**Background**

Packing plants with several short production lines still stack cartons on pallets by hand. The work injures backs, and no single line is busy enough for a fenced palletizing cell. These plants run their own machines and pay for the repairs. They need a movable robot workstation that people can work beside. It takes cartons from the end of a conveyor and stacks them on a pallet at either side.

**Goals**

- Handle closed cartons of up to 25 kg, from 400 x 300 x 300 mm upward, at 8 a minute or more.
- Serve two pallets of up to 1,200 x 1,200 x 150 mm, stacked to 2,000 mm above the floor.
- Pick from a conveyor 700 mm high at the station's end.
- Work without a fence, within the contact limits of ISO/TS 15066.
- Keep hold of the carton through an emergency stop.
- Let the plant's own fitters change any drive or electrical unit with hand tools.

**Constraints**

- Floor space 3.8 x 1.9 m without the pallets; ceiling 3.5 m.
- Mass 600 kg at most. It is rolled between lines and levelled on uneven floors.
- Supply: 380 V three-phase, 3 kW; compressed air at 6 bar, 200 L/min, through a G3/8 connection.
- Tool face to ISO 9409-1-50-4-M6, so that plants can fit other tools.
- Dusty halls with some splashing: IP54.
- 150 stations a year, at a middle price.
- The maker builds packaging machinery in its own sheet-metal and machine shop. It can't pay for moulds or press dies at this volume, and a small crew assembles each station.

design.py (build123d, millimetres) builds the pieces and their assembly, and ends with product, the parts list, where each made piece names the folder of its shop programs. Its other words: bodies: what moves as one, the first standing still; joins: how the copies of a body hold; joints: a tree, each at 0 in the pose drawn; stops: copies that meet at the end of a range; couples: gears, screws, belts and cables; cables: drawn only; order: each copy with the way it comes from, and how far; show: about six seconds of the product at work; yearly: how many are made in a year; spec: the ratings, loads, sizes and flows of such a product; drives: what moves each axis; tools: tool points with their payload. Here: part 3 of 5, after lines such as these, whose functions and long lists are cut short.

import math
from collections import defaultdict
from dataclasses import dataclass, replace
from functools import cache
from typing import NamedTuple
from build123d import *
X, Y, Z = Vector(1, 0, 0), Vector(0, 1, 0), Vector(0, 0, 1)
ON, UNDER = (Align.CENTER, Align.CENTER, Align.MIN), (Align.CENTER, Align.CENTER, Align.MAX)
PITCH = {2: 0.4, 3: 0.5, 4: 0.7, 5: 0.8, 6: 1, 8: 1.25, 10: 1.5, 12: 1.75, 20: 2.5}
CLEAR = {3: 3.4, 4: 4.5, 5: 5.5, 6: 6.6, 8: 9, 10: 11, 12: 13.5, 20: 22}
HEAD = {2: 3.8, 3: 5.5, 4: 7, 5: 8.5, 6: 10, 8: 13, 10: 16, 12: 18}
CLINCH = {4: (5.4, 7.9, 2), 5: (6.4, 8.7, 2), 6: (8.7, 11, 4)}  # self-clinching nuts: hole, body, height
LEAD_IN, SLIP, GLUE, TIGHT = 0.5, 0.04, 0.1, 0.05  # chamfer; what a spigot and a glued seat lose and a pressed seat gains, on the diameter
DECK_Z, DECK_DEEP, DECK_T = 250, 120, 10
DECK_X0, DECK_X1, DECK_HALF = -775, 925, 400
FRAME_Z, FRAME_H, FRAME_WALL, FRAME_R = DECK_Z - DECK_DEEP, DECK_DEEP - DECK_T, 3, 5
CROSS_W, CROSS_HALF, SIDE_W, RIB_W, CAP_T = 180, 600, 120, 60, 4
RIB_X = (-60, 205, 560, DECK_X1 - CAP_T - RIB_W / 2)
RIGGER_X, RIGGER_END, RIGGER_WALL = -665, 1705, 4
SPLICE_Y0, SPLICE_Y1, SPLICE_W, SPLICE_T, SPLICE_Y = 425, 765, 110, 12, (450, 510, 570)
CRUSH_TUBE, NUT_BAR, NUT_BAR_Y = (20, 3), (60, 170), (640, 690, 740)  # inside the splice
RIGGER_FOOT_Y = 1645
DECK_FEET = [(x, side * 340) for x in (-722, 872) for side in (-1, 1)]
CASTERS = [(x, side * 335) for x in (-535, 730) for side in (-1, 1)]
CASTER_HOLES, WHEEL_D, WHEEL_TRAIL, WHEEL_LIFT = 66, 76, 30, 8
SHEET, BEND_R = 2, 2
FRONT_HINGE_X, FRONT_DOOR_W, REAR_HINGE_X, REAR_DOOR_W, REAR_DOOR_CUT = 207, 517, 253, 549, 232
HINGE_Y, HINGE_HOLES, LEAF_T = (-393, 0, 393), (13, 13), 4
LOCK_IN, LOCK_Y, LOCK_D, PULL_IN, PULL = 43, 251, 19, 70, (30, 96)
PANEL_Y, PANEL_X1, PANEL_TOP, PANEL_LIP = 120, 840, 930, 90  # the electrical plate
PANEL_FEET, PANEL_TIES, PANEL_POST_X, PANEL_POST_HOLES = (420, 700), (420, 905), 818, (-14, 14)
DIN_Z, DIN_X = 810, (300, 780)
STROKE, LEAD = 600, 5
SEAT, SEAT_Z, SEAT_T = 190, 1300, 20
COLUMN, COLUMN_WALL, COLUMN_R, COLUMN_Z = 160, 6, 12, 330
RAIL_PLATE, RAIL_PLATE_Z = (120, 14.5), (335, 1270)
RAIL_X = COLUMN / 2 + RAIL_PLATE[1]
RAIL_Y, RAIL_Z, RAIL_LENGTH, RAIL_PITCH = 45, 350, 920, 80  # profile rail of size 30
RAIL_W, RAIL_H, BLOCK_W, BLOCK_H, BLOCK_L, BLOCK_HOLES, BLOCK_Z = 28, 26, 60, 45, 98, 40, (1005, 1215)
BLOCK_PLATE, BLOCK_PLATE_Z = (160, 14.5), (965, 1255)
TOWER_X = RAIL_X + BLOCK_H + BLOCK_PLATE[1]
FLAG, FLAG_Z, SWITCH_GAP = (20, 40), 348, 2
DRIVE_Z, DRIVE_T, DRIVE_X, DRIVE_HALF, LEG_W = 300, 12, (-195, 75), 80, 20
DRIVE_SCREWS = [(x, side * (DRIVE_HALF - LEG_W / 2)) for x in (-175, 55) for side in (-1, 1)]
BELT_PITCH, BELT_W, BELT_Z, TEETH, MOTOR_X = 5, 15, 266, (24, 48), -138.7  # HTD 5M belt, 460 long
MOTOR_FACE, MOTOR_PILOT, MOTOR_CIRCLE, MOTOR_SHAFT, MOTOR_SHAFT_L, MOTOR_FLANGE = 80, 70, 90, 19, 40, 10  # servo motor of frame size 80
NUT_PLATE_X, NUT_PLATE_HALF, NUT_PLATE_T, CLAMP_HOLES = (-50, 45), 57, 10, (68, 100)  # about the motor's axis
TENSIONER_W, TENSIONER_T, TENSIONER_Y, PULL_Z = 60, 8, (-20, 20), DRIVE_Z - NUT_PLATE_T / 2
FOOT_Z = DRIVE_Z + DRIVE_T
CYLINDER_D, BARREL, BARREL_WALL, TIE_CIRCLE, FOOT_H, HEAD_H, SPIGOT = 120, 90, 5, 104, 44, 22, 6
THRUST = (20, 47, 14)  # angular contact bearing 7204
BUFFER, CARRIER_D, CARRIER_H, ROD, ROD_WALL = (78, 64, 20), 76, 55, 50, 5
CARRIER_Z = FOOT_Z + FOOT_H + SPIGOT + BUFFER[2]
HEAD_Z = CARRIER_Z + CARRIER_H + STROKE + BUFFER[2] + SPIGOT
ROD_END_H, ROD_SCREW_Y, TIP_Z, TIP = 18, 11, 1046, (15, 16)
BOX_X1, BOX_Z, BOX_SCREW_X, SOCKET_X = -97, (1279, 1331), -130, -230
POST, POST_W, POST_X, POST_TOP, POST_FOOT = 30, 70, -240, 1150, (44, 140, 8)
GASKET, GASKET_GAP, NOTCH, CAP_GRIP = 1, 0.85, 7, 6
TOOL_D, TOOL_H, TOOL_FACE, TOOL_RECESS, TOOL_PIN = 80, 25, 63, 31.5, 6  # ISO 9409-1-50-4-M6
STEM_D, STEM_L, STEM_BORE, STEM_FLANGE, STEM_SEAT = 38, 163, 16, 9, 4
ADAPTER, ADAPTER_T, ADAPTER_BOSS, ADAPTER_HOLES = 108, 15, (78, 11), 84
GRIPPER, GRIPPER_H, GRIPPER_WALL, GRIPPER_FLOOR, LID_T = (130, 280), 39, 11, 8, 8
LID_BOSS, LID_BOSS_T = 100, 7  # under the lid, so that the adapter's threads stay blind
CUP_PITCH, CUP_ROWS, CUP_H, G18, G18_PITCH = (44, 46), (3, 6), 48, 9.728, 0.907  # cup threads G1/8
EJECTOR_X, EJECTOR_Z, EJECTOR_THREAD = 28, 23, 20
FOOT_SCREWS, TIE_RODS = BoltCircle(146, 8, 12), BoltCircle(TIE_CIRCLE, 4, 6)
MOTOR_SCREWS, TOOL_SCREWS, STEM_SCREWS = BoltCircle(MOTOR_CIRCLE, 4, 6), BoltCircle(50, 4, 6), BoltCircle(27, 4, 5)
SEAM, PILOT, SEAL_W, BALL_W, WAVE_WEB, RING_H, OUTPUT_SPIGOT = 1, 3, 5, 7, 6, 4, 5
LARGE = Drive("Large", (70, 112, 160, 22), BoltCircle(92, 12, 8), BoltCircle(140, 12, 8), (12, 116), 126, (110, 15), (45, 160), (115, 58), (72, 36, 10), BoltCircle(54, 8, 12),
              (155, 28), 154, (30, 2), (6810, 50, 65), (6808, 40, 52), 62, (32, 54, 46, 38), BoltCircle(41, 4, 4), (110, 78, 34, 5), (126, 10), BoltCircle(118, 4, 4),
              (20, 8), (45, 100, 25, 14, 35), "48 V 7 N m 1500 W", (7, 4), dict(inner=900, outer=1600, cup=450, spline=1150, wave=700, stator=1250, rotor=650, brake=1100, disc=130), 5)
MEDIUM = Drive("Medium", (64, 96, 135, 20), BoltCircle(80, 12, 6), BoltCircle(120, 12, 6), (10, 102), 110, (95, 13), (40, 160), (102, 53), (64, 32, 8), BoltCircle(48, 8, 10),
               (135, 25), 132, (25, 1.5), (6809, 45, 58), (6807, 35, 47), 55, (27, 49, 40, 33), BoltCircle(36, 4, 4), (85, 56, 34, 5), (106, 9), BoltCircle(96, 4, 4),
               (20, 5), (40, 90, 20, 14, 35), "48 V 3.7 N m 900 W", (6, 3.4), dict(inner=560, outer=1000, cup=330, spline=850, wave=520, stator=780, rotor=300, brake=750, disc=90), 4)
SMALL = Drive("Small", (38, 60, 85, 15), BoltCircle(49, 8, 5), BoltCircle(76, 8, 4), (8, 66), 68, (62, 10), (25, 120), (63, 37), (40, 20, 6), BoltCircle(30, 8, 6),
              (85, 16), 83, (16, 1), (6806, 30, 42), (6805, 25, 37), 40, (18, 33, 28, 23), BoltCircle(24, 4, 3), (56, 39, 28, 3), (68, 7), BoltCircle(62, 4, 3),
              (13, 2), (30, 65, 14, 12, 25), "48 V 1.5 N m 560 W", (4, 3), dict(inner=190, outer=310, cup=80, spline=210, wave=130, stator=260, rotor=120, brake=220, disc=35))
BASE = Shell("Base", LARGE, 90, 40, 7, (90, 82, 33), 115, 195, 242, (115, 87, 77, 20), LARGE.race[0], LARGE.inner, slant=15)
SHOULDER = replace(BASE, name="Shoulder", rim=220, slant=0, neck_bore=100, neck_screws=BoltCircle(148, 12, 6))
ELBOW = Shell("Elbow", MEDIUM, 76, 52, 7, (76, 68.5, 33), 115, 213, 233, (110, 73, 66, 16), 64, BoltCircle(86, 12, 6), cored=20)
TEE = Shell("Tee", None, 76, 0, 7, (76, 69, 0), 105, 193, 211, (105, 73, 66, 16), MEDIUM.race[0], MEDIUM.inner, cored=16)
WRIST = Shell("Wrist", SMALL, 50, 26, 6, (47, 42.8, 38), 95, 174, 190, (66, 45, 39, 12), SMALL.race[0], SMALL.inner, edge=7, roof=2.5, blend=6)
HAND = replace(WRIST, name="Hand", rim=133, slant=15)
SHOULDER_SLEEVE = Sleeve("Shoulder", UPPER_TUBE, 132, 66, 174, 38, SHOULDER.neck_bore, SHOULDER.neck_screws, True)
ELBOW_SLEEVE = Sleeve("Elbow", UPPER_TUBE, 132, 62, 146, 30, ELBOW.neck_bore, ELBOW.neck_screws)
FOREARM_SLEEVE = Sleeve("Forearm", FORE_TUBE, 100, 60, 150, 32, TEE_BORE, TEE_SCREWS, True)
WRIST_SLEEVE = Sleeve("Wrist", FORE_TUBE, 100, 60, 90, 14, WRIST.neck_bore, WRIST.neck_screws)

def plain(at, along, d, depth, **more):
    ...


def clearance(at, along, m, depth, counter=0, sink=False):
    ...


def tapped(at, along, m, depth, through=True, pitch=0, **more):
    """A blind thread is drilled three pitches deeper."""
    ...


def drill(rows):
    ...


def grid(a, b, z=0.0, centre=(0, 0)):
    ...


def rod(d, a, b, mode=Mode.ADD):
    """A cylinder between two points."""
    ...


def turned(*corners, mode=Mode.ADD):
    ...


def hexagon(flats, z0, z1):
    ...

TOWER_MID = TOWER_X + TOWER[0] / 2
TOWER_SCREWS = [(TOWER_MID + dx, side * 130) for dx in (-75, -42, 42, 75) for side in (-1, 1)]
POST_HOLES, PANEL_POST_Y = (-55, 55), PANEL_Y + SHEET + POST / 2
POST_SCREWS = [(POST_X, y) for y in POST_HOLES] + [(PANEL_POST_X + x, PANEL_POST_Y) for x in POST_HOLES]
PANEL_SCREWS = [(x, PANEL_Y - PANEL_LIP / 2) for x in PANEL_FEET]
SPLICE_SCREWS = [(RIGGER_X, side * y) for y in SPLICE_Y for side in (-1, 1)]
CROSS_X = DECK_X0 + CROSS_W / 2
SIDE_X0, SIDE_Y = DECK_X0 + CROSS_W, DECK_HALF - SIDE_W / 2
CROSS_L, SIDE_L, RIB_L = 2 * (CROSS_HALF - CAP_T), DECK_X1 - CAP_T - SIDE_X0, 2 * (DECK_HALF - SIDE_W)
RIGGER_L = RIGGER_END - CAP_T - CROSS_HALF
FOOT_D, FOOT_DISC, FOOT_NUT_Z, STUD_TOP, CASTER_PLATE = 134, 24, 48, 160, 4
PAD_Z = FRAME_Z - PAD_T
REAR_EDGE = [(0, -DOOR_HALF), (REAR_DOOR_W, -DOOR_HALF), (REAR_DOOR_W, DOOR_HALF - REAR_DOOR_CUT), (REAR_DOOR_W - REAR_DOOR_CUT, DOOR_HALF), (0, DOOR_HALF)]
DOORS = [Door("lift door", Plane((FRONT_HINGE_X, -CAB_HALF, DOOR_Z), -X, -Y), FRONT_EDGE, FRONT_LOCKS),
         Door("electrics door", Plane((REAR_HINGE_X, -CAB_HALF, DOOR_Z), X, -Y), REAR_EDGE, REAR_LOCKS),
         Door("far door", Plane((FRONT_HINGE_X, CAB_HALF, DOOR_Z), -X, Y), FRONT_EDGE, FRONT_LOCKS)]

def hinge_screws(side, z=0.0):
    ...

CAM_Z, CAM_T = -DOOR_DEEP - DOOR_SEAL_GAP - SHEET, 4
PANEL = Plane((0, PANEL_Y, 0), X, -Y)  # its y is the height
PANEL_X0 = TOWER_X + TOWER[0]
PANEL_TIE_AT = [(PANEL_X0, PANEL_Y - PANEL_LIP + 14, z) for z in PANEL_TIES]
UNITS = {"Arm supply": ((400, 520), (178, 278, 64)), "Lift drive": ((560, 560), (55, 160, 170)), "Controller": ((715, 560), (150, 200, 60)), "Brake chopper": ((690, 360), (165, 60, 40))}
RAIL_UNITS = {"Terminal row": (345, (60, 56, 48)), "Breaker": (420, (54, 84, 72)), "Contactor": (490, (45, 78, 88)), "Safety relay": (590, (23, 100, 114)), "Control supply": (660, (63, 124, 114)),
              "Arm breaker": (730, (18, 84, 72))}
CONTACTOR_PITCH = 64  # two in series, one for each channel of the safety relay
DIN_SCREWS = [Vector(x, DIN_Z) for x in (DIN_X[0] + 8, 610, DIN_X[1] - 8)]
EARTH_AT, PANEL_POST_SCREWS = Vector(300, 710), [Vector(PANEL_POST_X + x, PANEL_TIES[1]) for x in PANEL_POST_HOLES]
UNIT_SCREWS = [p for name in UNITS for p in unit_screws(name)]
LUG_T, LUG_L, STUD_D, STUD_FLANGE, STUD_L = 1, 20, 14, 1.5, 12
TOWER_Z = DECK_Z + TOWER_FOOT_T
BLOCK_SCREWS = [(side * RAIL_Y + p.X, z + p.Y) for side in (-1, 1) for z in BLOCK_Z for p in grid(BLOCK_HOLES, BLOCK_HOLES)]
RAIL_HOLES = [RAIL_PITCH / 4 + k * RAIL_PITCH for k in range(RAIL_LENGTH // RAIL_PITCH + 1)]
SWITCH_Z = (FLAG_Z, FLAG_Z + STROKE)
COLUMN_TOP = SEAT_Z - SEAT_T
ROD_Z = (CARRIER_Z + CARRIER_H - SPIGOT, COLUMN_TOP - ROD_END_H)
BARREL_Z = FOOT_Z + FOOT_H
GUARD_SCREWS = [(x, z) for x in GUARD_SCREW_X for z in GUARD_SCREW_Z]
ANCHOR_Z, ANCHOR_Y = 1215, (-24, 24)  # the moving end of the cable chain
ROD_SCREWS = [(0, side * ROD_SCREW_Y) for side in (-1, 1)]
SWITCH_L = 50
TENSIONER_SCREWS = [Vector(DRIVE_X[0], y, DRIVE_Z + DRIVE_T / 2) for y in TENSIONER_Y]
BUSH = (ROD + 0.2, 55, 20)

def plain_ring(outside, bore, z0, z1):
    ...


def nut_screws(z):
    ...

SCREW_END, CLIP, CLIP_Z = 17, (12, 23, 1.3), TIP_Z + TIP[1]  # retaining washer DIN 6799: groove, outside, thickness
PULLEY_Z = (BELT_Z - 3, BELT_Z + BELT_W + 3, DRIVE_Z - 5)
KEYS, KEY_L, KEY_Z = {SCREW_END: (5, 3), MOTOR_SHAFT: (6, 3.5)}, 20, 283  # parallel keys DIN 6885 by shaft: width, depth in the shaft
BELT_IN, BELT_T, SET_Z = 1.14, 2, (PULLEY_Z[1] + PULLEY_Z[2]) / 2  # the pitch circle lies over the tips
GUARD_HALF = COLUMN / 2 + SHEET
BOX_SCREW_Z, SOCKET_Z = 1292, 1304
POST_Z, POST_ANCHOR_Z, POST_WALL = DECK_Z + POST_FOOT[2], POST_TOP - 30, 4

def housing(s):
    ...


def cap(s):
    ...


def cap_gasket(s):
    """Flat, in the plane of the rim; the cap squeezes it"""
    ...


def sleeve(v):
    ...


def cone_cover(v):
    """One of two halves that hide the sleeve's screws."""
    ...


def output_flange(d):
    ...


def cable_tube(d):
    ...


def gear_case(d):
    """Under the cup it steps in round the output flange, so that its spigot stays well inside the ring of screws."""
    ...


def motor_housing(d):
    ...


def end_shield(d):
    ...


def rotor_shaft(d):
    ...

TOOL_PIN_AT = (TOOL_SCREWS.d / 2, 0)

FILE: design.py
def tool_flange_holes():
    return [tapped(SMALL.inner.at(TOOL_H), -Z, SMALL.inner.m, 10, through=False), tapped(TOOL_SCREWS.at(0), Z, TOOL_SCREWS.m, 11, through=False),
            plain([(*TOOL_PIN_AT, 0)], Z, TOOL_PIN, 8, through=False, ream=True)]


def make_tool_flange():
    seat, floor = SMALL.race[0], TOOL_H - OUTPUT_SPIGOT - 1
    with BuildPart() as part:
        turned((TOOL_RECESS, 0, LEAD_IN), (TOOL_FACE, 0, LEAD_IN), (TOOL_FACE, 7), (TOOL_D, 7, 2), (TOOL_D, TOOL_H, 1), (seat, TOOL_H, LEAD_IN), (seat, floor), (STEM_BORE, floor), (STEM_BORE, 6), (TOOL_RECESS, 6))
        drill(tool_flange_holes())
    return part.part


def stem_holes():
    return [clearance(TOOL_SCREWS.at(0), -Z, TOOL_SCREWS.m, STEM_FLANGE), plain([(*TOOL_PIN_AT, 0)], -Z, TOOL_PIN + 0.1, STEM_FLANGE, ream=True),
            tapped(STEM_SCREWS.at(-STEM_L - STEM_SEAT), Z, STEM_SCREWS.m, 13, through=False)]


def make_stem():
    spigot, end = TOOL_RECESS - SLIP, -STEM_L - STEM_SEAT
    with BuildPart() as part:
        turned((STEM_BORE, end), (STEM_D, end, LEAD_IN), (STEM_D, -STEM_FLANGE), (TOOL_FACE, -STEM_FLANGE, LEAD_IN), (TOOL_FACE, 0, LEAD_IN), (spigot, 0), (spigot, 4, LEAD_IN), (STEM_BORE, 4))
        drill(stem_holes())
    return part.part


ADAPTER_H, ADAPTER_GRIP = ADAPTER_T + ADAPTER_BOSS[1], 10


def adapter_holes():
    floor = ADAPTER_H - STEM_SEAT
    return [clearance(grid(ADAPTER_HOLES, ADAPTER_HOLES, ADAPTER_T), -Z, 6, ADAPTER_T, counter=6.5), plain([(0, 0, 0)], Z, STEM_BORE - 1, floor),
            clearance(STEM_SCREWS.at(0), Z, STEM_SCREWS.m, floor, counter=floor - ADAPTER_GRIP)]


def make_gripper_adapter():
    with BuildPart() as part:
        with BuildSketch():
            RectangleRounded(ADAPTER, ADAPTER, 4)
        extrude(amount=ADAPTER_T)
        Cylinder(ADAPTER_BOSS[0] / 2, ADAPTER_H, align=ON)
        drill([plain([(0, 0, ADAPTER_H)], -Z, STEM_D + 0.1, STEM_SEAT, through=False)])
        drill(adapter_holes())
    return part.part


CUPS = [p.position for p in GridLocations(*CUP_PITCH, *CUP_ROWS).locations]
LID_SCREWS = [(side * (GRIPPER[0] - GRIPPER_WALL) / 2, y) for side in (-1, 1) for y in (-130, -68, 0, 68, 130)] + [(0, side * (GRIPPER[1] - GRIPPER_WALL) / 2) for side in (-1, 1)]
CHAMBER, CHAMBER_R = (GRIPPER[0] - 2 * GRIPPER_WALL, GRIPPER[1] - 2 * GRIPPER_WALL), 10


def gripper_body_holes():
    return [tapped([(*p, GRIPPER_H) for p in LID_SCREWS], -Z, 4, 11, through=False), tapped(CUPS, Z, G18, GRIPPER_FLOOR, pitch=G18_PITCH),
            tapped([(side * EJECTOR_X, GRIPPER[1] / 2, EJECTOR_Z) for side in (-1, 1)], -Y, EJECTOR_THREAD, GRIPPER_WALL, pitch=1.5)]


def make_gripper_body():
    with BuildPart() as part:
        with BuildSketch():
            RectangleRounded(*GRIPPER, 4)
        extrude(amount=GRIPPER_H)
        with BuildSketch(Plane.XY.offset(GRIPPER_FLOOR)):  # the vacuum chamber
            RectangleRounded(*CHAMBER, CHAMBER_R)
        extrude(amount=GRIPPER_H, mode=Mode.SUBTRACT)
        drill(gripper_body_holes())
    return part.part


def gripper_lid_holes():
    return [clearance([(*p, LID_T) for p in LID_SCREWS], -Z, 4, LID_T, sink=True), tapped(grid(ADAPTER_HOLES, ADAPTER_HOLES, LID_T), -Z, 6, 9.2, through=False),
            tapped([(0, 0, -LID_BOSS_T)], Z, 14, LID_T + LID_BOSS_T, pitch=1)]


def make_gripper_lid():
    with BuildPart() as part:
        with BuildSketch():
            RectangleRounded(*GRIPPER, 4)
        extrude(amount=LID_T)
        with BuildSketch():
            RectangleRounded(LID_BOSS, LID_BOSS, 8)
        extrude(amount=-LID_BOSS_T)
        drill(gripper_lid_holes())
    return part.part


def make_gripper_gasket():
    with BuildPart() as part:
        with BuildSketch():
            RectangleRounded(GRIPPER[0] - 0.6, GRIPPER[1] - 0.6, 4)
            RectangleRounded(*CHAMBER, CHAMBER_R, mode=Mode.SUBTRACT)
            with Locations(*LID_SCREWS):
                Circle(CLEAR[4] / 2, mode=Mode.SUBTRACT)
        extrude(amount=GASKET)
    return part.part


DISTRIBUTOR, DISTRIBUTOR_THREAD = 26, LID_T + LID_BOSS_T - 1


def make_air_distributor():
    """Screwed into the lid from below: passes air and the signal lead, feeds both ejectors and holds the vacuum switch"""
    with BuildPart() as part:
        hexagon(DISTRIBUTOR, -20, 0)
        Cylinder(7, DISTRIBUTOR_THREAD, align=ON)
    return part.part


EJECTOR_L = 85


def make_ejector():
    """A cartridge; its exhaust lies outside the wall, its suction ports in the chamber."""
    with BuildPart() as part:
        turned((0, -EJECTOR_L), (10, -EJECTOR_L), (10, 10 - EJECTOR_L), (17, 10 - EJECTOR_L), (17, -GRIPPER_WALL), (EJECTOR_THREAD, -GRIPPER_WALL), (EJECTOR_THREAD, 0), (25, 0), (25, 4, 1), (12, 4), (12, -45), (0, -45))
        rod(7, (-10, 0, -35), (10, 0, -35), Mode.SUBTRACT)
    return part.part


CUP_NECK = 30


def make_cup_fitting():
    with BuildPart() as part:
        turned((0, -CUP_NECK - 5), (10, -CUP_NECK - 5), (11.5, -CUP_NECK - 3.5), (10, -CUP_NECK - 3.5), (10, -CUP_NECK), (14, -CUP_NECK), (14, 0), (G18, 0), (G18, GRIPPER_FLOOR - 1), (0, GRIPPER_FLOOR - 1))
        hexagon(28, -CUP_NECK, -9)
        Cylinder(2.5, 100, mode=Mode.SUBTRACT)
    return part.part


def make_suction_cup():
    z, lip = -CUP_NECK, -CUP_H
    with BuildPart() as part:
        turned((9.6, z), (18, z), (18, z - 4), (30, z - 8), (21, z - 12), (33, lip + 1), (33, lip), (30, lip), (17, z - 12), (25, z - 8), (15, z - 5), (13, z - 3.5), (9.6, z - 3.5))
    return part.part


# ---------------------------------------------------------------- Standard parts
def screw(kind, m, length):
    """ISO 4762 cap, ISO 7380 button, ISO 10642 countersunk and ISO 4026 set screws."""
    tip = [(0, -length), (m, -length, 0.6 * PITCH[m])]
    head = {"ISO4762": [(m, 0), (HEAD[m], 0), (HEAD[m], m, m / 10), (0, m)],
            "ISO7380": [(m, 0), (1.9 * m, 0), (1.9 * m, 0.1 * m), (1.5 * m, 0.38 * m), (0.9 * m, 0.55 * m), (0, 0.55 * m)],
            "ISO10642": [(m, -0.62 * m), (2.24 * m, 0), (0, 0)], "ISO4026": [(m, 0), (0, 0)]}[kind]
    key = {"ISO4762": 0.8, "ISO4026": 0.5}.get(kind, 0.63) * m
    with BuildPart() as part:
        turned(*tip, *head)
        with BuildSketch(Plane.XY.offset(head[-1][1])):
            RegularPolygon(key / 2, 6, major_radius=False)
        extrude(amount=-0.45 * m, mode=Mode.SUBTRACT)
    return part.part


def nut(m):
    flats, high = {4: (7, 3.2), 6: (10, 5.2), 20: (30, 10)}[m]
    with BuildPart() as part:
        hexagon(flats, 0, high)
        Cylinder(m / 2, 3 * high, mode=Mode.SUBTRACT)
    return part.part


def make_lock_nut_m6():
    """ISO 7040, with a nylon insert."""
    with BuildPart() as part:
        hexagon(10, 0, 5.2)
        turned((0, 5.2), (9.4, 5.2), (8, 7), (0, 7))
        Cylinder(3, 20, mode=Mode.SUBTRACT)
    return part.part


def clinch_nut(m):
    shank, body, high = CLINCH[m]
    with BuildPart() as part:
        turned((m, -0.9), (shank, -0.9), (shank, 0), (body, 0), (body, high), (m, high))
    return part.part


def washer(m):
    outside, bore, thick = {6: (12, 6.4, 1.6), 8: (16, 8.4, 1.6), 10: (20, 10.5, 2)}[m]
    return plain_ring(outside, bore, 0, thick)


def pin(d, z0, z1):
    with BuildPart() as part:
        turned((0, z0), (d, z0, 0.6), (d, z1, 0.6), (0, z1))
    return part.part


# ---------------------------------------------------------------- The made pieces that come in several sizes
def make_base_housing():
    return housing(BASE)


def make_shoulder_housing():
    return housing(SHOULDER)


def make_elbow_housing():
    return housing(ELBOW)


def make_tee_housing():
    return housing(TEE)


def make_wrist_housing():
    return housing(WRIST)


def make_hand_housing():
    return housing(HAND)


def make_large_output_flange():
    return output_flange(LARGE)


def make_large_rotor_shaft():
    return rotor_shaft(LARGE)


def make_large_gear_case():
    return gear_case(LARGE)


def make_large_motor_housing():
    return motor_housing(LARGE)


def make_large_end_shield():
    return end_shield(LARGE)


def make_large_cable_tube():
    return cable_tube(LARGE)


def make_medium_output_flange():
    return output_flange(MEDIUM)


def make_medium_rotor_shaft():
    return rotor_shaft(MEDIUM)


def make_medium_gear_case():
    return gear_case(MEDIUM)


def make_medium_motor_housing():
    return motor_housing(MEDIUM)


def make_medium_end_shield():
    return end_shield(MEDIUM)


def make_medium_cable_tube():
    return cable_tube(MEDIUM)


def make_small_output_flange():
    return output_flange(SMALL)


def make_small_rotor_shaft():
    return rotor_shaft(SMALL)


def make_small_gear_case():
    return gear_case(SMALL)


def make_small_motor_housing():
    return motor_housing(SMALL)


def make_small_end_shield():
    return end_shield(SMALL)


def make_small_cable_tube():
    return cable_tube(SMALL)


def make_shoulder_sleeve():
    return sleeve(SHOULDER_SLEEVE)


def make_elbow_sleeve():
    return sleeve(ELBOW_SLEEVE)


def make_shoulder_cone_cover():
    return cone_cover(SHOULDER_SLEEVE)


def make_forearm_sleeve():
    return sleeve(FOREARM_SLEEVE)


def make_wrist_sleeve():
    return sleeve(WRIST_SLEEVE)


def make_forearm_cone_cover():
    return cone_cover(FOREARM_SLEEVE)


def make_base_cap():
    return cap(BASE)


def make_base_gasket():
    return cap_gasket(BASE)


def make_shoulder_cap():
    return cap(SHOULDER)


def make_shoulder_gasket():
    return cap_gasket(SHOULDER)


def make_elbow_cap():
    return cap(ELBOW)


def make_elbow_gasket():
    return cap_gasket(ELBOW)


def make_tee_cap():
    return cap(TEE)


def make_tee_gasket():
    return cap_gasket(TEE)


def make_wrist_cap():
    return cap(WRIST)


def make_wrist_gasket():
    return cap_gasket(WRIST)


def make_hand_cap():
    return cap(HAND)


def make_hand_gasket():
    return cap_gasket(HAND)


# ---------------------------------------------------------------- Where each copy goes, and in which order
PIECES, PLACES, BODIES, JOINS = {}, defaultdict(list), defaultdict(list), []
STEEL, SHEET_STEEL, ALUMINIUM, CAST, ALLOY = "mild steel S235", "steel DC01", "aluminium 6061-T6", "aluminium A356", "alloy steel 42CrMo4"
BLACK, GREY, SILVER, CAP_GREY = "#232325 paint", "#d9dadc paint", "#c6c8cc paint", "#2e2f31 paint"
HERE = Location()


def made(material, finish, *names):
    for name in names:
        PIECES[name] = {"folder": name.lower().replace(" ", "_"), "material": material, "finish": finish}


def bought(name, what, finish, grams, threads=(), **more):
    PIECES[name] = {"bought": what, "finish": finish, "grams": grams, **({"threads": list(threads)} if threads else {}), **more}


def thread(male, d, a, b, pitch=0):
    return {"male": male, "d": d, "pitch": pitch or PITCH[d], "from": list(Vector(a)), "to": list(Vector(b))}


def tapped_in(points, way, m):
    return [thread(False, m, p, Vector(p) + way) for p in points]


def place(name, body, *where):
    """Adds copies of a piece to a body, and gives their names."""
    first = len(PLACES[name]) + 1
    PLACES[name] += [w.location if isinstance(w, Plane) else w for w in where]
    names = [f"{name}-{k}" for k in range(first, first + len(where))]
    BODIES[body] += names
    return names


def join(how, these, to):
    JOINS.extend([a, b, how] for a in these for b in to)


def step(names, way=Z, travel=150):
    return {"put": names, "from": list(way), "travel": travel}


def group(name, steps, way=Z, travel=300):
    return [{"group": name, "steps": steps}, step(["@" + name], way, travel)]


def standard(name, size, body, points, way, frame=Plane.XY, travel=60):
    """Standard parts at points of a frame, with their z along way; gives the step that puts them in."""
    PIECES[name] = {"bought": size}
    out = frame.from_local_coords(way) - frame.origin
    return step(place(name, body, *[Plane(frame.from_local_coords(Vector(p)), z_dir=out) for p in points]), out, travel)


def screws(m, length, body, points, way, frame=Plane.XY, kind="ISO4762", travel=None, locked=False):
    """Cap screws are of class 12.9. Thread lock goes on those that are short, turn with a drive or clamp something soft."""
    title = {"ISO4762": "Cap screw", "ISO7380": "Button screw", "ISO10642": "Countersunk screw", "ISO4026": "Set screw"}[kind]
    lock = " with thread lock" * (locked or kind != "ISO4762" or length <= 2 * m)
    return standard(f"{title} M{m}x{length}{lock}", f"{kind} M{m}x{length}", body, points, way, frame, travel or length + 10)


def washered(m, length, body, points, way):
    thick = 2 if m == 10 else 1.6
    return [standard(f"Washer M{m}", f"ISO7089 M{m}", body, points, way, travel=10), screws(m, length, body, [Vector(p) + way * thick for p in points], way)]


def clinch(m, body, sheet, points, way, frame=Plane.XY):
    nuts = standard(f"Clinch nut M{m}", f"CLINCH M{m}", body, points, way, frame, 10)
    join("press", nuts["put"], sheet)
    return nuts


def level(points, z):
    return [Vector(tuple(p)[0], tuple(p)[1], z) for p in points]


# Earth points: z leaves the metal, and x runs along the lug
DECK_EARTH, COLUMN_EARTH = Plane((640, -40, DECK_Z), Y, Z), Plane((-COLUMN / 2, -50, ANCHOR_Z - 25), Z, -X)
POST_MID, SHELL_EARTH_Z, STRAP_Z, STRAP_IN = (REAR_HINGE_X - FRONT_HINGE_X) / 2, 950, dict(zip([door.name for door in DOORS], (540, 660, 540))), 60


def behind(door, x, z):
    """On the inside of a door or of the wall beside its hinges."""
    p = door.plane.from_local_coords((x, 0, -SHEET))
    return Plane((p.X, p.Y, z), -Z, -door.plane.z_dir)


def earth_stud(body, base, at):
    """Welded on before the coat, which is masked round it."""
    stud = place("Weld stud", body, at)
    join("weld", base, stud)
    return step(stud, at.z_dir, 20)


def earth_lug(body, at):
    return [step(place("Earth lug", body, at.offset(STUD_FLANGE)), at.z_dir, 100), standard("Nut M6", "ISO4032 M6", body, [(0, 0, STUD_FLANGE + LUG_T)], Z, at, 100)]


def build_base():
    made(STEEL, BLACK, "Deck plate", "Cross tube", "Side tube", "Rib tube", "Cross tube cap", "Rear fascia", "Foot pad", "Caster pad", "Outrigger", "Outrigger cap", "Upper splice plate", "Lower splice plate",
         "Crush tube", "Nut bar")
    bought("Weld stud", "earthing weld stud M6 x 12 with a broad flange", "copper", 4, [thread(True, 6, (0, 0, STUD_FLANGE), (0, 0, STUD_L))], material=STEEL)
    bought("Foot disc", "levelling foot M20, 134 across, 15 kN", "black rubber", 420)
    bought("Foot stud", "levelling foot M20, 134 across, 15 kN", "zinc steel", 450, [thread(True, 20, (0, 0, FOOT_NUT_Z + 14), (0, 0, STUD_TOP))])
    bought("Caster fork", "swivel caster 76 mm, polyurethane, 250 kg", "zinc steel", 750)
    bought("Caster wheel", "swivel caster 76 mm, polyurethane, 250 kg", "black plastic", 300)
    middle, frame = FRAME_Z + FRAME_H / 2, "frame"
    across = lambda x, y, z=middle: Plane((x, y, z), -X, Y)
    deck = place("Deck plate", frame, Pos(0, 0, DECK_Z - DECK_T))
    cross = place("Cross tube", frame, across(CROSS_X, -CROSS_L / 2))
    sides = place("Side tube", frame, *[Plane((SIDE_X0, side * SIDE_Y, middle), Y, X) for side in (-1, 1)])
    ribs = place("Rib tube", frame, *[across(x, -RIB_L / 2) for x in RIB_X])
    caps = place("Cross tube cap", frame, across(CROSS_X, -CROSS_HALF), across(CROSS_X, CROSS_L / 2))
    fascia = place("Rear fascia", frame, Plane((DECK_X1 - CAP_T, 0, middle), Y, X))
    pads = place("Foot pad", frame, *[Pos(*p, PAD_Z) for p in DECK_FEET])
    caster_pads = place("Caster pad", frame, *[Pos(*p, PAD_Z) for p in CASTERS])
    join("weld", cross + sides + ribs, deck)  # MIG fillets
    crush = place("Crush tube", frame, *[Pos(*p, FRAME_Z) for p in SPLICE_SCREWS])
    join("weld", sides + caps + pads[:2] + crush, cross)
    join("weld", ribs + fascia, sides)
    for k in (0, 1):
        join("weld", [pads[2 + k], caster_pads[k], caster_pads[2 + k]], [sides[k]])
    steps = group("deck", [step(deck), *[step(some, -Z) for some in (cross, crush, sides, ribs, caps, fascia, pads, caster_pads)], earth_stud(frame, deck, DECK_EARTH)])
    steps += earth_lug(frame, DECK_EARTH)
    for side in (-1, 1):
        at = Pos(RIGGER_X, side * CROSS_HALF, 0) * Rot(0, 0, 90 - 90 * side)
        tube = place("Outrigger", frame, at * across(0, 0, FRAME_Z + DECK_DEEP / 2).location)
        parts = [place("Outrigger cap", frame, at * across(0, RIGGER_L, FRAME_Z + DECK_DEEP / 2).location), place("Upper splice plate", frame, at * Pos(0, 0, DECK_Z)),
                 place("Nut bar", frame, at * Pos(0, 0, FRAME_Z + RIGGER_WALL)), place("Foot pad", frame, Pos(RIGGER_X, side * RIGGER_FOOT_Y, PAD_Z))]
        join("weld", sum(parts, []), tube)
        steps += group(f"outrigger {side}", [step(tube), *[step(p, way, 200) for p, way in zip(parts, (Y * side, Z, Y * -side, -Z))]], Z)
        steps += [step(place("Lower splice plate", frame, at * Pos(0, 0, FRAME_Z - SPLICE_T)), -Z, 60),
                  screws(12, 30, frame, [(RIGGER_X, side * y, FRAME_Z - SPLICE_T) for y in NUT_BAR_Y], -Z, kind="ISO10642")]
    steps.append(screws(12, 150, frame, level(SPLICE_SCREWS, DECK_Z + SPLICE_T), Z, kind="ISO10642"))
    for x, y in CASTERS:
        at = Pos(x, y, 0) * Rot(0, 0, 180 * (x < 0))
        steps.append(step(place("Caster fork", frame, at) + place("Caster wheel", frame, at), -Z))
    steps += washered(8, 16, frame, [p for c in CASTERS for p in grid(CASTER_HOLES, CASTER_HOLES, PAD_Z - CASTER_PLATE, c)], -Z)
    feet = DECK_FEET + [(RIGGER_X, side * RIGGER_FOOT_Y) for side in (-1, 1)]
    for k, (x, y) in enumerate(feet):
        foot = step(place("Foot stud", frame, Pos(x, y, 0)) + place("Foot disc", frame, Pos(x, y, 0)))
        steps += group(f"foot {k + 1}", [foot, standard("Nut M20", "ISO4035 M20", frame, [(x, y, PAD_Z)], -Z) | {"from": list(Z)}], -Z, 150)
    return steps


def bearing(name, what, grams, at, inner_body, outer_body):
    bought(f"{name} inner ring", what, "steel", round(0.4 * grams))
    bought(f"{name} outer ring", what, "steel", round(0.6 * grams))
    return place(f"{name} inner ring", inner_body, at) + place(f"{name} outer ring", outer_body, at)


def build_cylinder():
    made(STEEL, "zinc steel", "Drive plate", "Motor nut plate", "Belt tensioner", "Drive leg", "Nut carrier", "Rod", "Rod end")
    made(ALUMINIUM, "aluminium", "Cylinder foot", "Cylinder head", "Barrel")
    made("acetal (POM)", "white plastic", "Screw guide")
    screw_set, servo = "ball screw 25 x 5, class C5, ends machined", "servo motor 750 W 2.4 N m 3000 rpm 230 V, brake 3.2 N m, 23 bit absolute encoder"
    bought("Ball screw", screw_set, "steel", 2700, [thread(True, THRUST[0], (0, 0, PULLEY_Z[2]), (0, 0, FOOT_Z), 1)])
    bought("Ball nut", screw_set, "steel", 450)
    bought("Screw locknut", "bearing lock nut M20 x 1, self-locking", "blackened steel", 35, [thread(False, THRUST[0], (0, 0, 0), (0, 0, 10), 1)])
    bought("Buffer", "polyurethane buffer ring 78 x 64 x 20", "#c98a2b rubber", 35, material="rubber")
    bought("Rod bush", "plain bush 50 x 55 x 20, PTFE lined", "bronze", 60)
    bought("Lift motor", servo, "black paint", 2900)
    bought("Lift motor shaft", servo, "steel", 320)
    bought("Lift belt", "toothed belt HTD 5M, 460 long, 15 wide", "black rubber", 30, material="rubber")
    for name, teeth, bore, grams in (("Motor pulley", TEETH[0], MOTOR_SHAFT, 70), ("Screw pulley", TEETH[1], SCREW_END, 270)):
        bought(name, f"toothed pulley HTD 5M, {teeth} teeth, bore {bore} with keyway", "aluminium", grams, [thread(False, 5, (0, bore / 2, SET_Z), (0, bore / 2 + 7, SET_Z))])
        bought(f"{name} key", "parallel key {0} x {0} x {1}, DIN 6885".format(KEYS[bore][0], KEY_L), "steel", 5)
    frame, spindle, column = "frame", "lift screw", "column"
    at_motor, pull = Pos(MOTOR_X, 0, DRIVE_Z), Vector(DRIVE_X[0], 0, PULL_Z)
    foot, screw_ = place("Cylinder foot", frame, Pos(0, 0, FOOT_Z)), place("Ball screw", spindle, HERE)
    thrust = [bearing("Thrust bearing", "angular contact ball bearing 7204, 20 x 47 x 14", 110, Pos(0, 0, FOOT_Z + k * THRUST[2]), spindle, frame) for k in (1, 0)]
    buffers = place("Buffer", frame, Pos(0, 0, BARREL_Z + SPIGOT), Pos(0, 0, HEAD_Z - SPIGOT - BUFFER[2]))
    carrier, tube, end = place("Nut carrier", column, Pos(0, 0, CARRIER_Z)), place("Rod", column, Pos(0, 0, ROD_Z[0])), place("Rod end", column, Pos(0, 0, ROD_Z[1]))
    guide, head, bush = place("Screw guide", spindle, Pos(0, 0, TIP_Z)), place("Cylinder head", frame, Pos(0, 0, HEAD_Z)), place("Rod bush", frame, Pos(0, 0, HEAD_Z + HEAD_H - BUSH[2]))
    join("weld", carrier + end, tube)
    join("press", guide, screw_)
    join("press", bush, head)
    join("glue", buffers[:1], foot)
    join("glue", buffers[1:], head)
    keyed = lambda name, body, x, bore: [step(place(f"{name} key", body, Pos(x, 0, 0)), X, 10), step(place(name, body, Pos(x, 0, 0)), -Z, 50),
                                         screws(5, 6, body, [(x, bore / 2 + 6, SET_Z)], Y, kind="ISO4026")]
    return group("cylinder", [
        *group("screw and rod", [
            step(screw_ + place("Ball nut", column, Pos(0, 0, CARRIER_Z))),
            step(guide, Z, 30), standard("Guide clip", f"DIN6799 {CLIP[0]}", spindle, [(0, 0, CLIP_Z)], Z, travel=25) | {"from": list(-X)},
            *group("rod", [step(tube), step(carrier, -Z, 30), step(end, Z, 30)], Z, 720),
            screws(6, 20, column, nut_screws(CARRIER_Z - 10), -Z, locked=True)]),
        *group("foot", [step(foot), step(thrust[0], -Z, 50), step(thrust[1], -Z, 50), step(buffers[:1], Z, 30)], -Z, 130),
        step(place("Screw locknut", spindle, Pos(0, 0, FOOT_Z - 10)), -Z, 60),
        step(place("Drive plate", frame, Pos(0, 0, DRIVE_Z)), -Z, 60),
        step(place("Barrel", frame, Pos(0, 0, BARREL_Z)), Z, 950),
        *group("head", [step(head), step(bush, Z, 30), step(buffers[1:], -Z, 30)], Z, 260),
        standard("Tie rod", f"ROD M6x{TIE_ROD}", frame, TIE_RODS.at(HEAD_Z + HEAD_H + ROD_PROUD), Z, travel=1000),
        *[standard("Lock nut M6", "ISO7040 M6", frame, TIE_RODS.at(z), way) for z, way in ((HEAD_Z + HEAD_H, Z), (DRIVE_Z, -Z))],
        *keyed("Screw pulley", spindle, 0, SCREW_END),
        step(place("Motor nut plate", frame, Pos(MOTOR_X, 0, DRIVE_Z - NUT_PLATE_T)), -Z, 50),
        *washered(6, 20, frame, grid(*CLAMP_HOLES, FOOT_Z, (MOTOR_X, 0)), Z),
        *group("motor", [step(place("Lift motor", frame, at_motor) + place("Lift motor shaft", "lift motor", at_motor)), *keyed("Motor pulley", "lift motor", MOTOR_X, MOTOR_SHAFT)], Z, 80),
        screws(6, 20, frame, [p + X * MOTOR_X for p in MOTOR_SCREWS.at(DRIVE_Z + MOTOR_FLANGE)], Z, travel=200),
        {"put": place("Lift belt", frame, Pos(0, 0, BELT_Z)), "in_place": "wound"},  # the belt is endless: it goes over the pulleys while the motor stands at the slots' inner end
        step(place("Belt tensioner", frame, Plane(pull, -Y, -X)), -X, 30),
        screws(5, 20, frame, [p - X * TENSIONER_T for p in TENSIONER_SCREWS], -X),
        screws(5, 25, frame, [pull - X * TENSIONER_T], -X, locked=True)], Z, 1100)


ROD_PROUD = 9
TIE_ROD = HEAD_Z + HEAD_H - DRIVE_Z + 2 * ROD_PROUD

def build_lift():
    made(STEEL, BLACK, "Tower", "Tower foot", "Block plate", "Chain post", "Plate post", "Post foot")
    made(STEEL, SILVER, "Column", "Rail plate", "Seat")
    made(STEEL, "zinc steel", "Switch flag")
    made(SHEET_STEEL, BLACK, "Near cable guard", "Far cable guard", "Cable box")
    guide = "profile rail guide, size 30"
    bought("Rail", guide, "steel", 4100)
    bought("Rail block", guide, "steel", 880, tapped_in([(BLOCK_H, p.X, p.Y) for p in grid(BLOCK_HOLES, BLOCK_HOLES)], X * -13, 8))
    # Each switch sees the flag across 2 mm from 13 mm before the buffer on, and slows the lift; nothing touches it.
    bought("Limit switch", "inductive proximity switch M12, 24 V, 4 mm", "brass", 30, [thread(True, 12, (0, 0, 0), (0, 0, SWITCH_L - 8), 1)])
    bought("Tower grommet", "rubber grommet for a hole of 16 in a wall of 6", "black rubber", 2, material="rubber")
    bought("Chain anchor", "cable chain end bracket with strain relief, 20 x 28", "black plastic", 25)
    frame, column = "frame", "column"
    tower, foot = place("Tower", frame, Pos(TOWER_MID, 0, TOWER_Z)), place("Tower foot", frame, Pos(TOWER_MID, 0, DECK_Z))
    plate = place("Block plate", frame, Pos(RAIL_X + BLOCK_H, 0, BLOCK_PLATE_Z[0]))
    pole, post_foot = place("Chain post", frame, Pos(POST_X, 0, POST_Z)), place("Post foot", frame, Pos(POST_X, 0, DECK_Z))
    tube, rail_plate, seat = place("Column", column, Pos(0, 0, COLUMN_Z)), place("Rail plate", column, Pos(COLUMN / 2, 0, RAIL_PLATE_Z[0])), place("Seat", column, Pos(0, 0, COLUMN_TOP))
    join("weld", foot + plate, tower)
    join("weld", post_foot, pole)
    join("weld", rail_plate + seat, tube)
    rails = place("Rail", column, *[Pos(RAIL_X, side * RAIL_Y, RAIL_Z) for side in (-1, 1)])
    blocks = place("Rail block", frame, *[Pos(RAIL_X, side * RAIL_Y, z) for side in (-1, 1) for z in BLOCK_Z])
    guard = lambda name, side: group(name.lower(), [step(place(name, column, HERE)), clinch(4, column, [f"{name}-1"], [(BOX_SCREW_X, side * COLUMN / 2, BOX_SCREW_Z)], Y * -side)], Y * side, 120)
    rail_screws = lambda holes: screws(8, 25, column, [(RAIL_X + RAIL_H - 12, side * RAIL_Y, RAIL_Z + z) for side in (-1, 1) for z in holes], X)
    return [
        step(place("Drive leg", frame, *[Pos(*p, DECK_Z) for p in DRIVE_SCREWS])),
        *build_cylinder(),
        *washered(10, 75, frame, level(DRIVE_SCREWS, FOOT_Z), Z),
        *group("column", [
            *group("column weldment", [step(tube), step(rail_plate, X), step(seat), earth_stud(column, tube, COLUMN_EARTH)]), *earth_lug(column, COLUMN_EARTH),
            step(rails[:1] + blocks[:2], X), step(rails[1:] + blocks[2:], X),
            rail_screws(RAIL_HOLES[:6]), rail_screws(RAIL_HOLES[6:]) | {"aside": {name: [0, 0, -STROKE] for name in blocks}},
            step(place("Switch flag", column, Plane((RAIL_X, 0, FLAG_Z), Y, X)), X),
            screws(6, 45, column, [(RAIL_X + FLAG[1] - 6, 0, FLAG_Z)], X, locked=True),
            step(place("Chain anchor", column, Plane((-COLUMN / 2, 0, ANCHOR_Z), Z, -X)), -X),
            screws(4, 8, column, [(-COLUMN / 2 - 3, y, ANCHOR_Z) for y in ANCHOR_Y], -X)], Z, 1000),
        *washered(8, 30, column, level(ROD_SCREWS, SEAT_Z), Z),
        *group("tower", [step(tower), step(foot, -Z), step(plate, -X),
                         step(place("Limit switch", frame, *[Plane((RAIL_X + FLAG[1] + SWITCH_GAP, 0, z), Y, X) for z in SWITCH_Z]), -X, 80),
                         step(place("Tower grommet", frame, *[Plane((PANEL_X0, 0, z), Y, X) for z in SWITCH_Z]), X, 20)], X, 300),
        screws(8, 25, frame, [(TOWER_X, y, z) for y, z in BLOCK_SCREWS], X, travel=140),
        *washered(10, 25, frame, level(TOWER_SCREWS, TOWER_Z), Z),
        *group("chain post", [step(pole), step(post_foot, -Z), step(place("Chain anchor", frame, Plane((POST_X + POST / 2, 0, POST_ANCHOR_Z), Z, X)), X),
                              screws(4, 8, frame, [(POST_X + POST / 2 + 3, y, POST_ANCHOR_Z) for y in ANCHOR_Y], X)], -X),
        *washered(6, 20, frame, level(POST_SCREWS[:2], POST_Z), Z),
        *guard("Near cable guard", -1), *guard("Far cable guard", 1),
        *[screws(5, 8, column, [(x, side * GUARD_HALF, z) for x, z in GUARD_SCREWS], Y * side, kind="ISO7380") for side in (-1, 1)]]


def build_electrics():
    made("galvanised steel DX51D", "zinc steel", "Electrical plate")
    bought("Arm supply", "power supply 400 V to 48 V, 62 A, 3000 W, fan-cooled", "aluminium", 4000)
    bought("Lift drive", "servo drive 230 V 750 W, 15 A peak, with brake output and safe torque off", "black plastic", 1500)
    bought("Controller", "robot controller 24 V 40 W, CAN, Ethernet, 16 inputs and outputs", "dark grey paint", 2200)
    bought("Brake chopper", "brake chopper 48 V with 300 W resistor", "aluminium", 900)
    bought("Terminal row", "terminal blocks 6 mm2 with earth block, DIN rail clip", "grey plastic", 220)
    bought("Breaker", "circuit breaker 3 poles 400 V 16 A, DIN rail clip", "white plastic", 360)
    bought("Arm breaker", "circuit breaker 1 pole 60 V DC 40 A, DIN rail clip", "white plastic", 120)
    bought("Contactor", "contactor 3 poles 400 V 18 A with mirror contact, coil 24 V, DIN rail clip", "dark grey plastic", 490)
    bought("Safety relay", "safety relay, two channels, 24 V, with instant contacts and contacts delayed by 0.7 s, DIN rail clip", "yellow plastic", 200)
    bought("Control supply", "power supply 400 V to 24 V, 10 A, 240 W, DIN rail clip", "aluminium", 1000)
    bought("Earth lug", "ring lug M6 with a toothed eye, for 6 mm2", "brass", 3)
    bought("DIN rail", "top-hat rail 35 x 7.5, EN 60715", "zinc steel", 160)
    frame = "frame"
    on_plate = lambda x, z: PANEL.location * Pos(x, z, 0)
    rail = place("DIN rail", frame, on_plate(0, DIN_Z))
    plate = place("Electrical plate", frame, HERE)
    steps = [step(plate), clinch(5, frame, plate, level(UNIT_SCREWS + DIN_SCREWS, -SHEET), -Z, PANEL), standard("Earth stud", "STUD M6x16", frame, [EARTH_AT - Z * SHEET], Z, PANEL) | {"from": list(Y)},
             step(place("Earth lug", frame, on_plate(EARTH_AT.X, EARTH_AT.Y)), -Y, 30), standard("Nut M6", "ISO4032 M6", frame, [EARTH_AT + Z * LUG_T], Z, PANEL)]
    join("press", ["Earth stud-1"], plate)
    steps += [step(place(name, frame, on_plate(*at)), -Y) for name, (at, _) in UNITS.items()]
    steps += [screws(5, 8, frame, level(UNIT_SCREWS, 2), Z, PANEL, "ISO7380"), step(rail, -Y)]
    steps.append(screws(5, 8, frame, level(DIN_SCREWS, 1), Z, PANEL, "ISO7380"))
    for name, (first, _) in RAIL_UNITS.items():
        for x in (first, first + CONTACTOR_PITCH) if name == "Contactor" else (first,):
            unit = place(name, frame, on_plate(x, DIN_Z))
            join("clamp", unit, rail)
            steps.append(step(unit, X, PANEL_X1 - x + 40))
    pole, foot = (place(name, frame, Plane((PANEL_POST_X, PANEL_POST_Y, z), -Y, Z)) for name, z in (("Plate post", POST_Z), ("Post foot", DECK_Z)))
    join("weld", foot, pole)
    return [*group("electrical plate", steps, X, 100), *washered(6, 12, frame, level(PANEL_SCREWS, DECK_Z + SHEET), Z),
            *washered(6, 12, frame, [Vector(p) + X * SHEET for p in PANEL_TIE_AT], X), *group("plate post", [step(pole), step(foot, -Z)], Y),
            *washered(6, 16, frame, level(POST_SCREWS[2:], POST_Z), Z), screws(4, 8, frame, PANEL_POST_SCREWS, Z, PANEL, "ISO7380")]


def leaf_of(door):
    return "Rear door" if door.edge is REAR_EDGE else "Front door"


def build_door(door):
    at, out, frame = door.plane.location, door.plane.z_dir, "frame"
    leaf, strap = place(leaf_of(door), door.name, at), behind(door, STRAP_IN, STRAP_Z[door.name])
    pull = place("Door pull", door.name, at * Pos(door.edge[1][0] - PULL_IN, 0, 0))
    join("snap", pull, leaf)
    steps, cams = [step(leaf), clinch(4, door.name, leaf, hinge_screws(1, -SHEET), -Z, door.plane), earth_stud(door.name, leaf, strap), *earth_lug(door.name, strap), step(pull, out, 40)], []
    seal = place(f"{leaf_of(door)} seal", frame, at)
    join("glue", seal, [f"{leaf_of(door)} frame-{len(PLACES[f'{leaf_of(door)} seal'])}"])
    for k, (x, y, angle) in enumerate(door.locks):
        lock, cam = at * Pos(x, y, 0) * Rot(0, 0, angle), f"{door.name} lock {k + 1}"
        steps += [step(place("Lock housing", door.name, lock) + place("Lock insert", cam, lock), out, 40), step(place("Lock nut", door.name, lock), -out, 40)]
        cams += [step(place("Lock cam", cam, lock), -out, 60), screws(5, 10, cam, [(x, y, CAM_Z - CAM_T)], -Z, door.plane, "ISO7380", 60)]
    for y in HINGE_Y:
        steps.append(step(place("Hinge wall leaf", frame, at * Pos(0, y, 0)) + place("Hinge door leaf", door.name, at * Pos(0, y, 0)), out, 30))
    steps.append(screws(4, 10, door.name, hinge_screws(1, LEAF_T), Z, door.plane, "ISO10642"))
    return [step(seal, out, 40), *group(door.name, steps, out, 60), screws(4, 10, frame, hinge_screws(-1, LEAF_T), Z, door.plane, "ISO10642"), *cams]
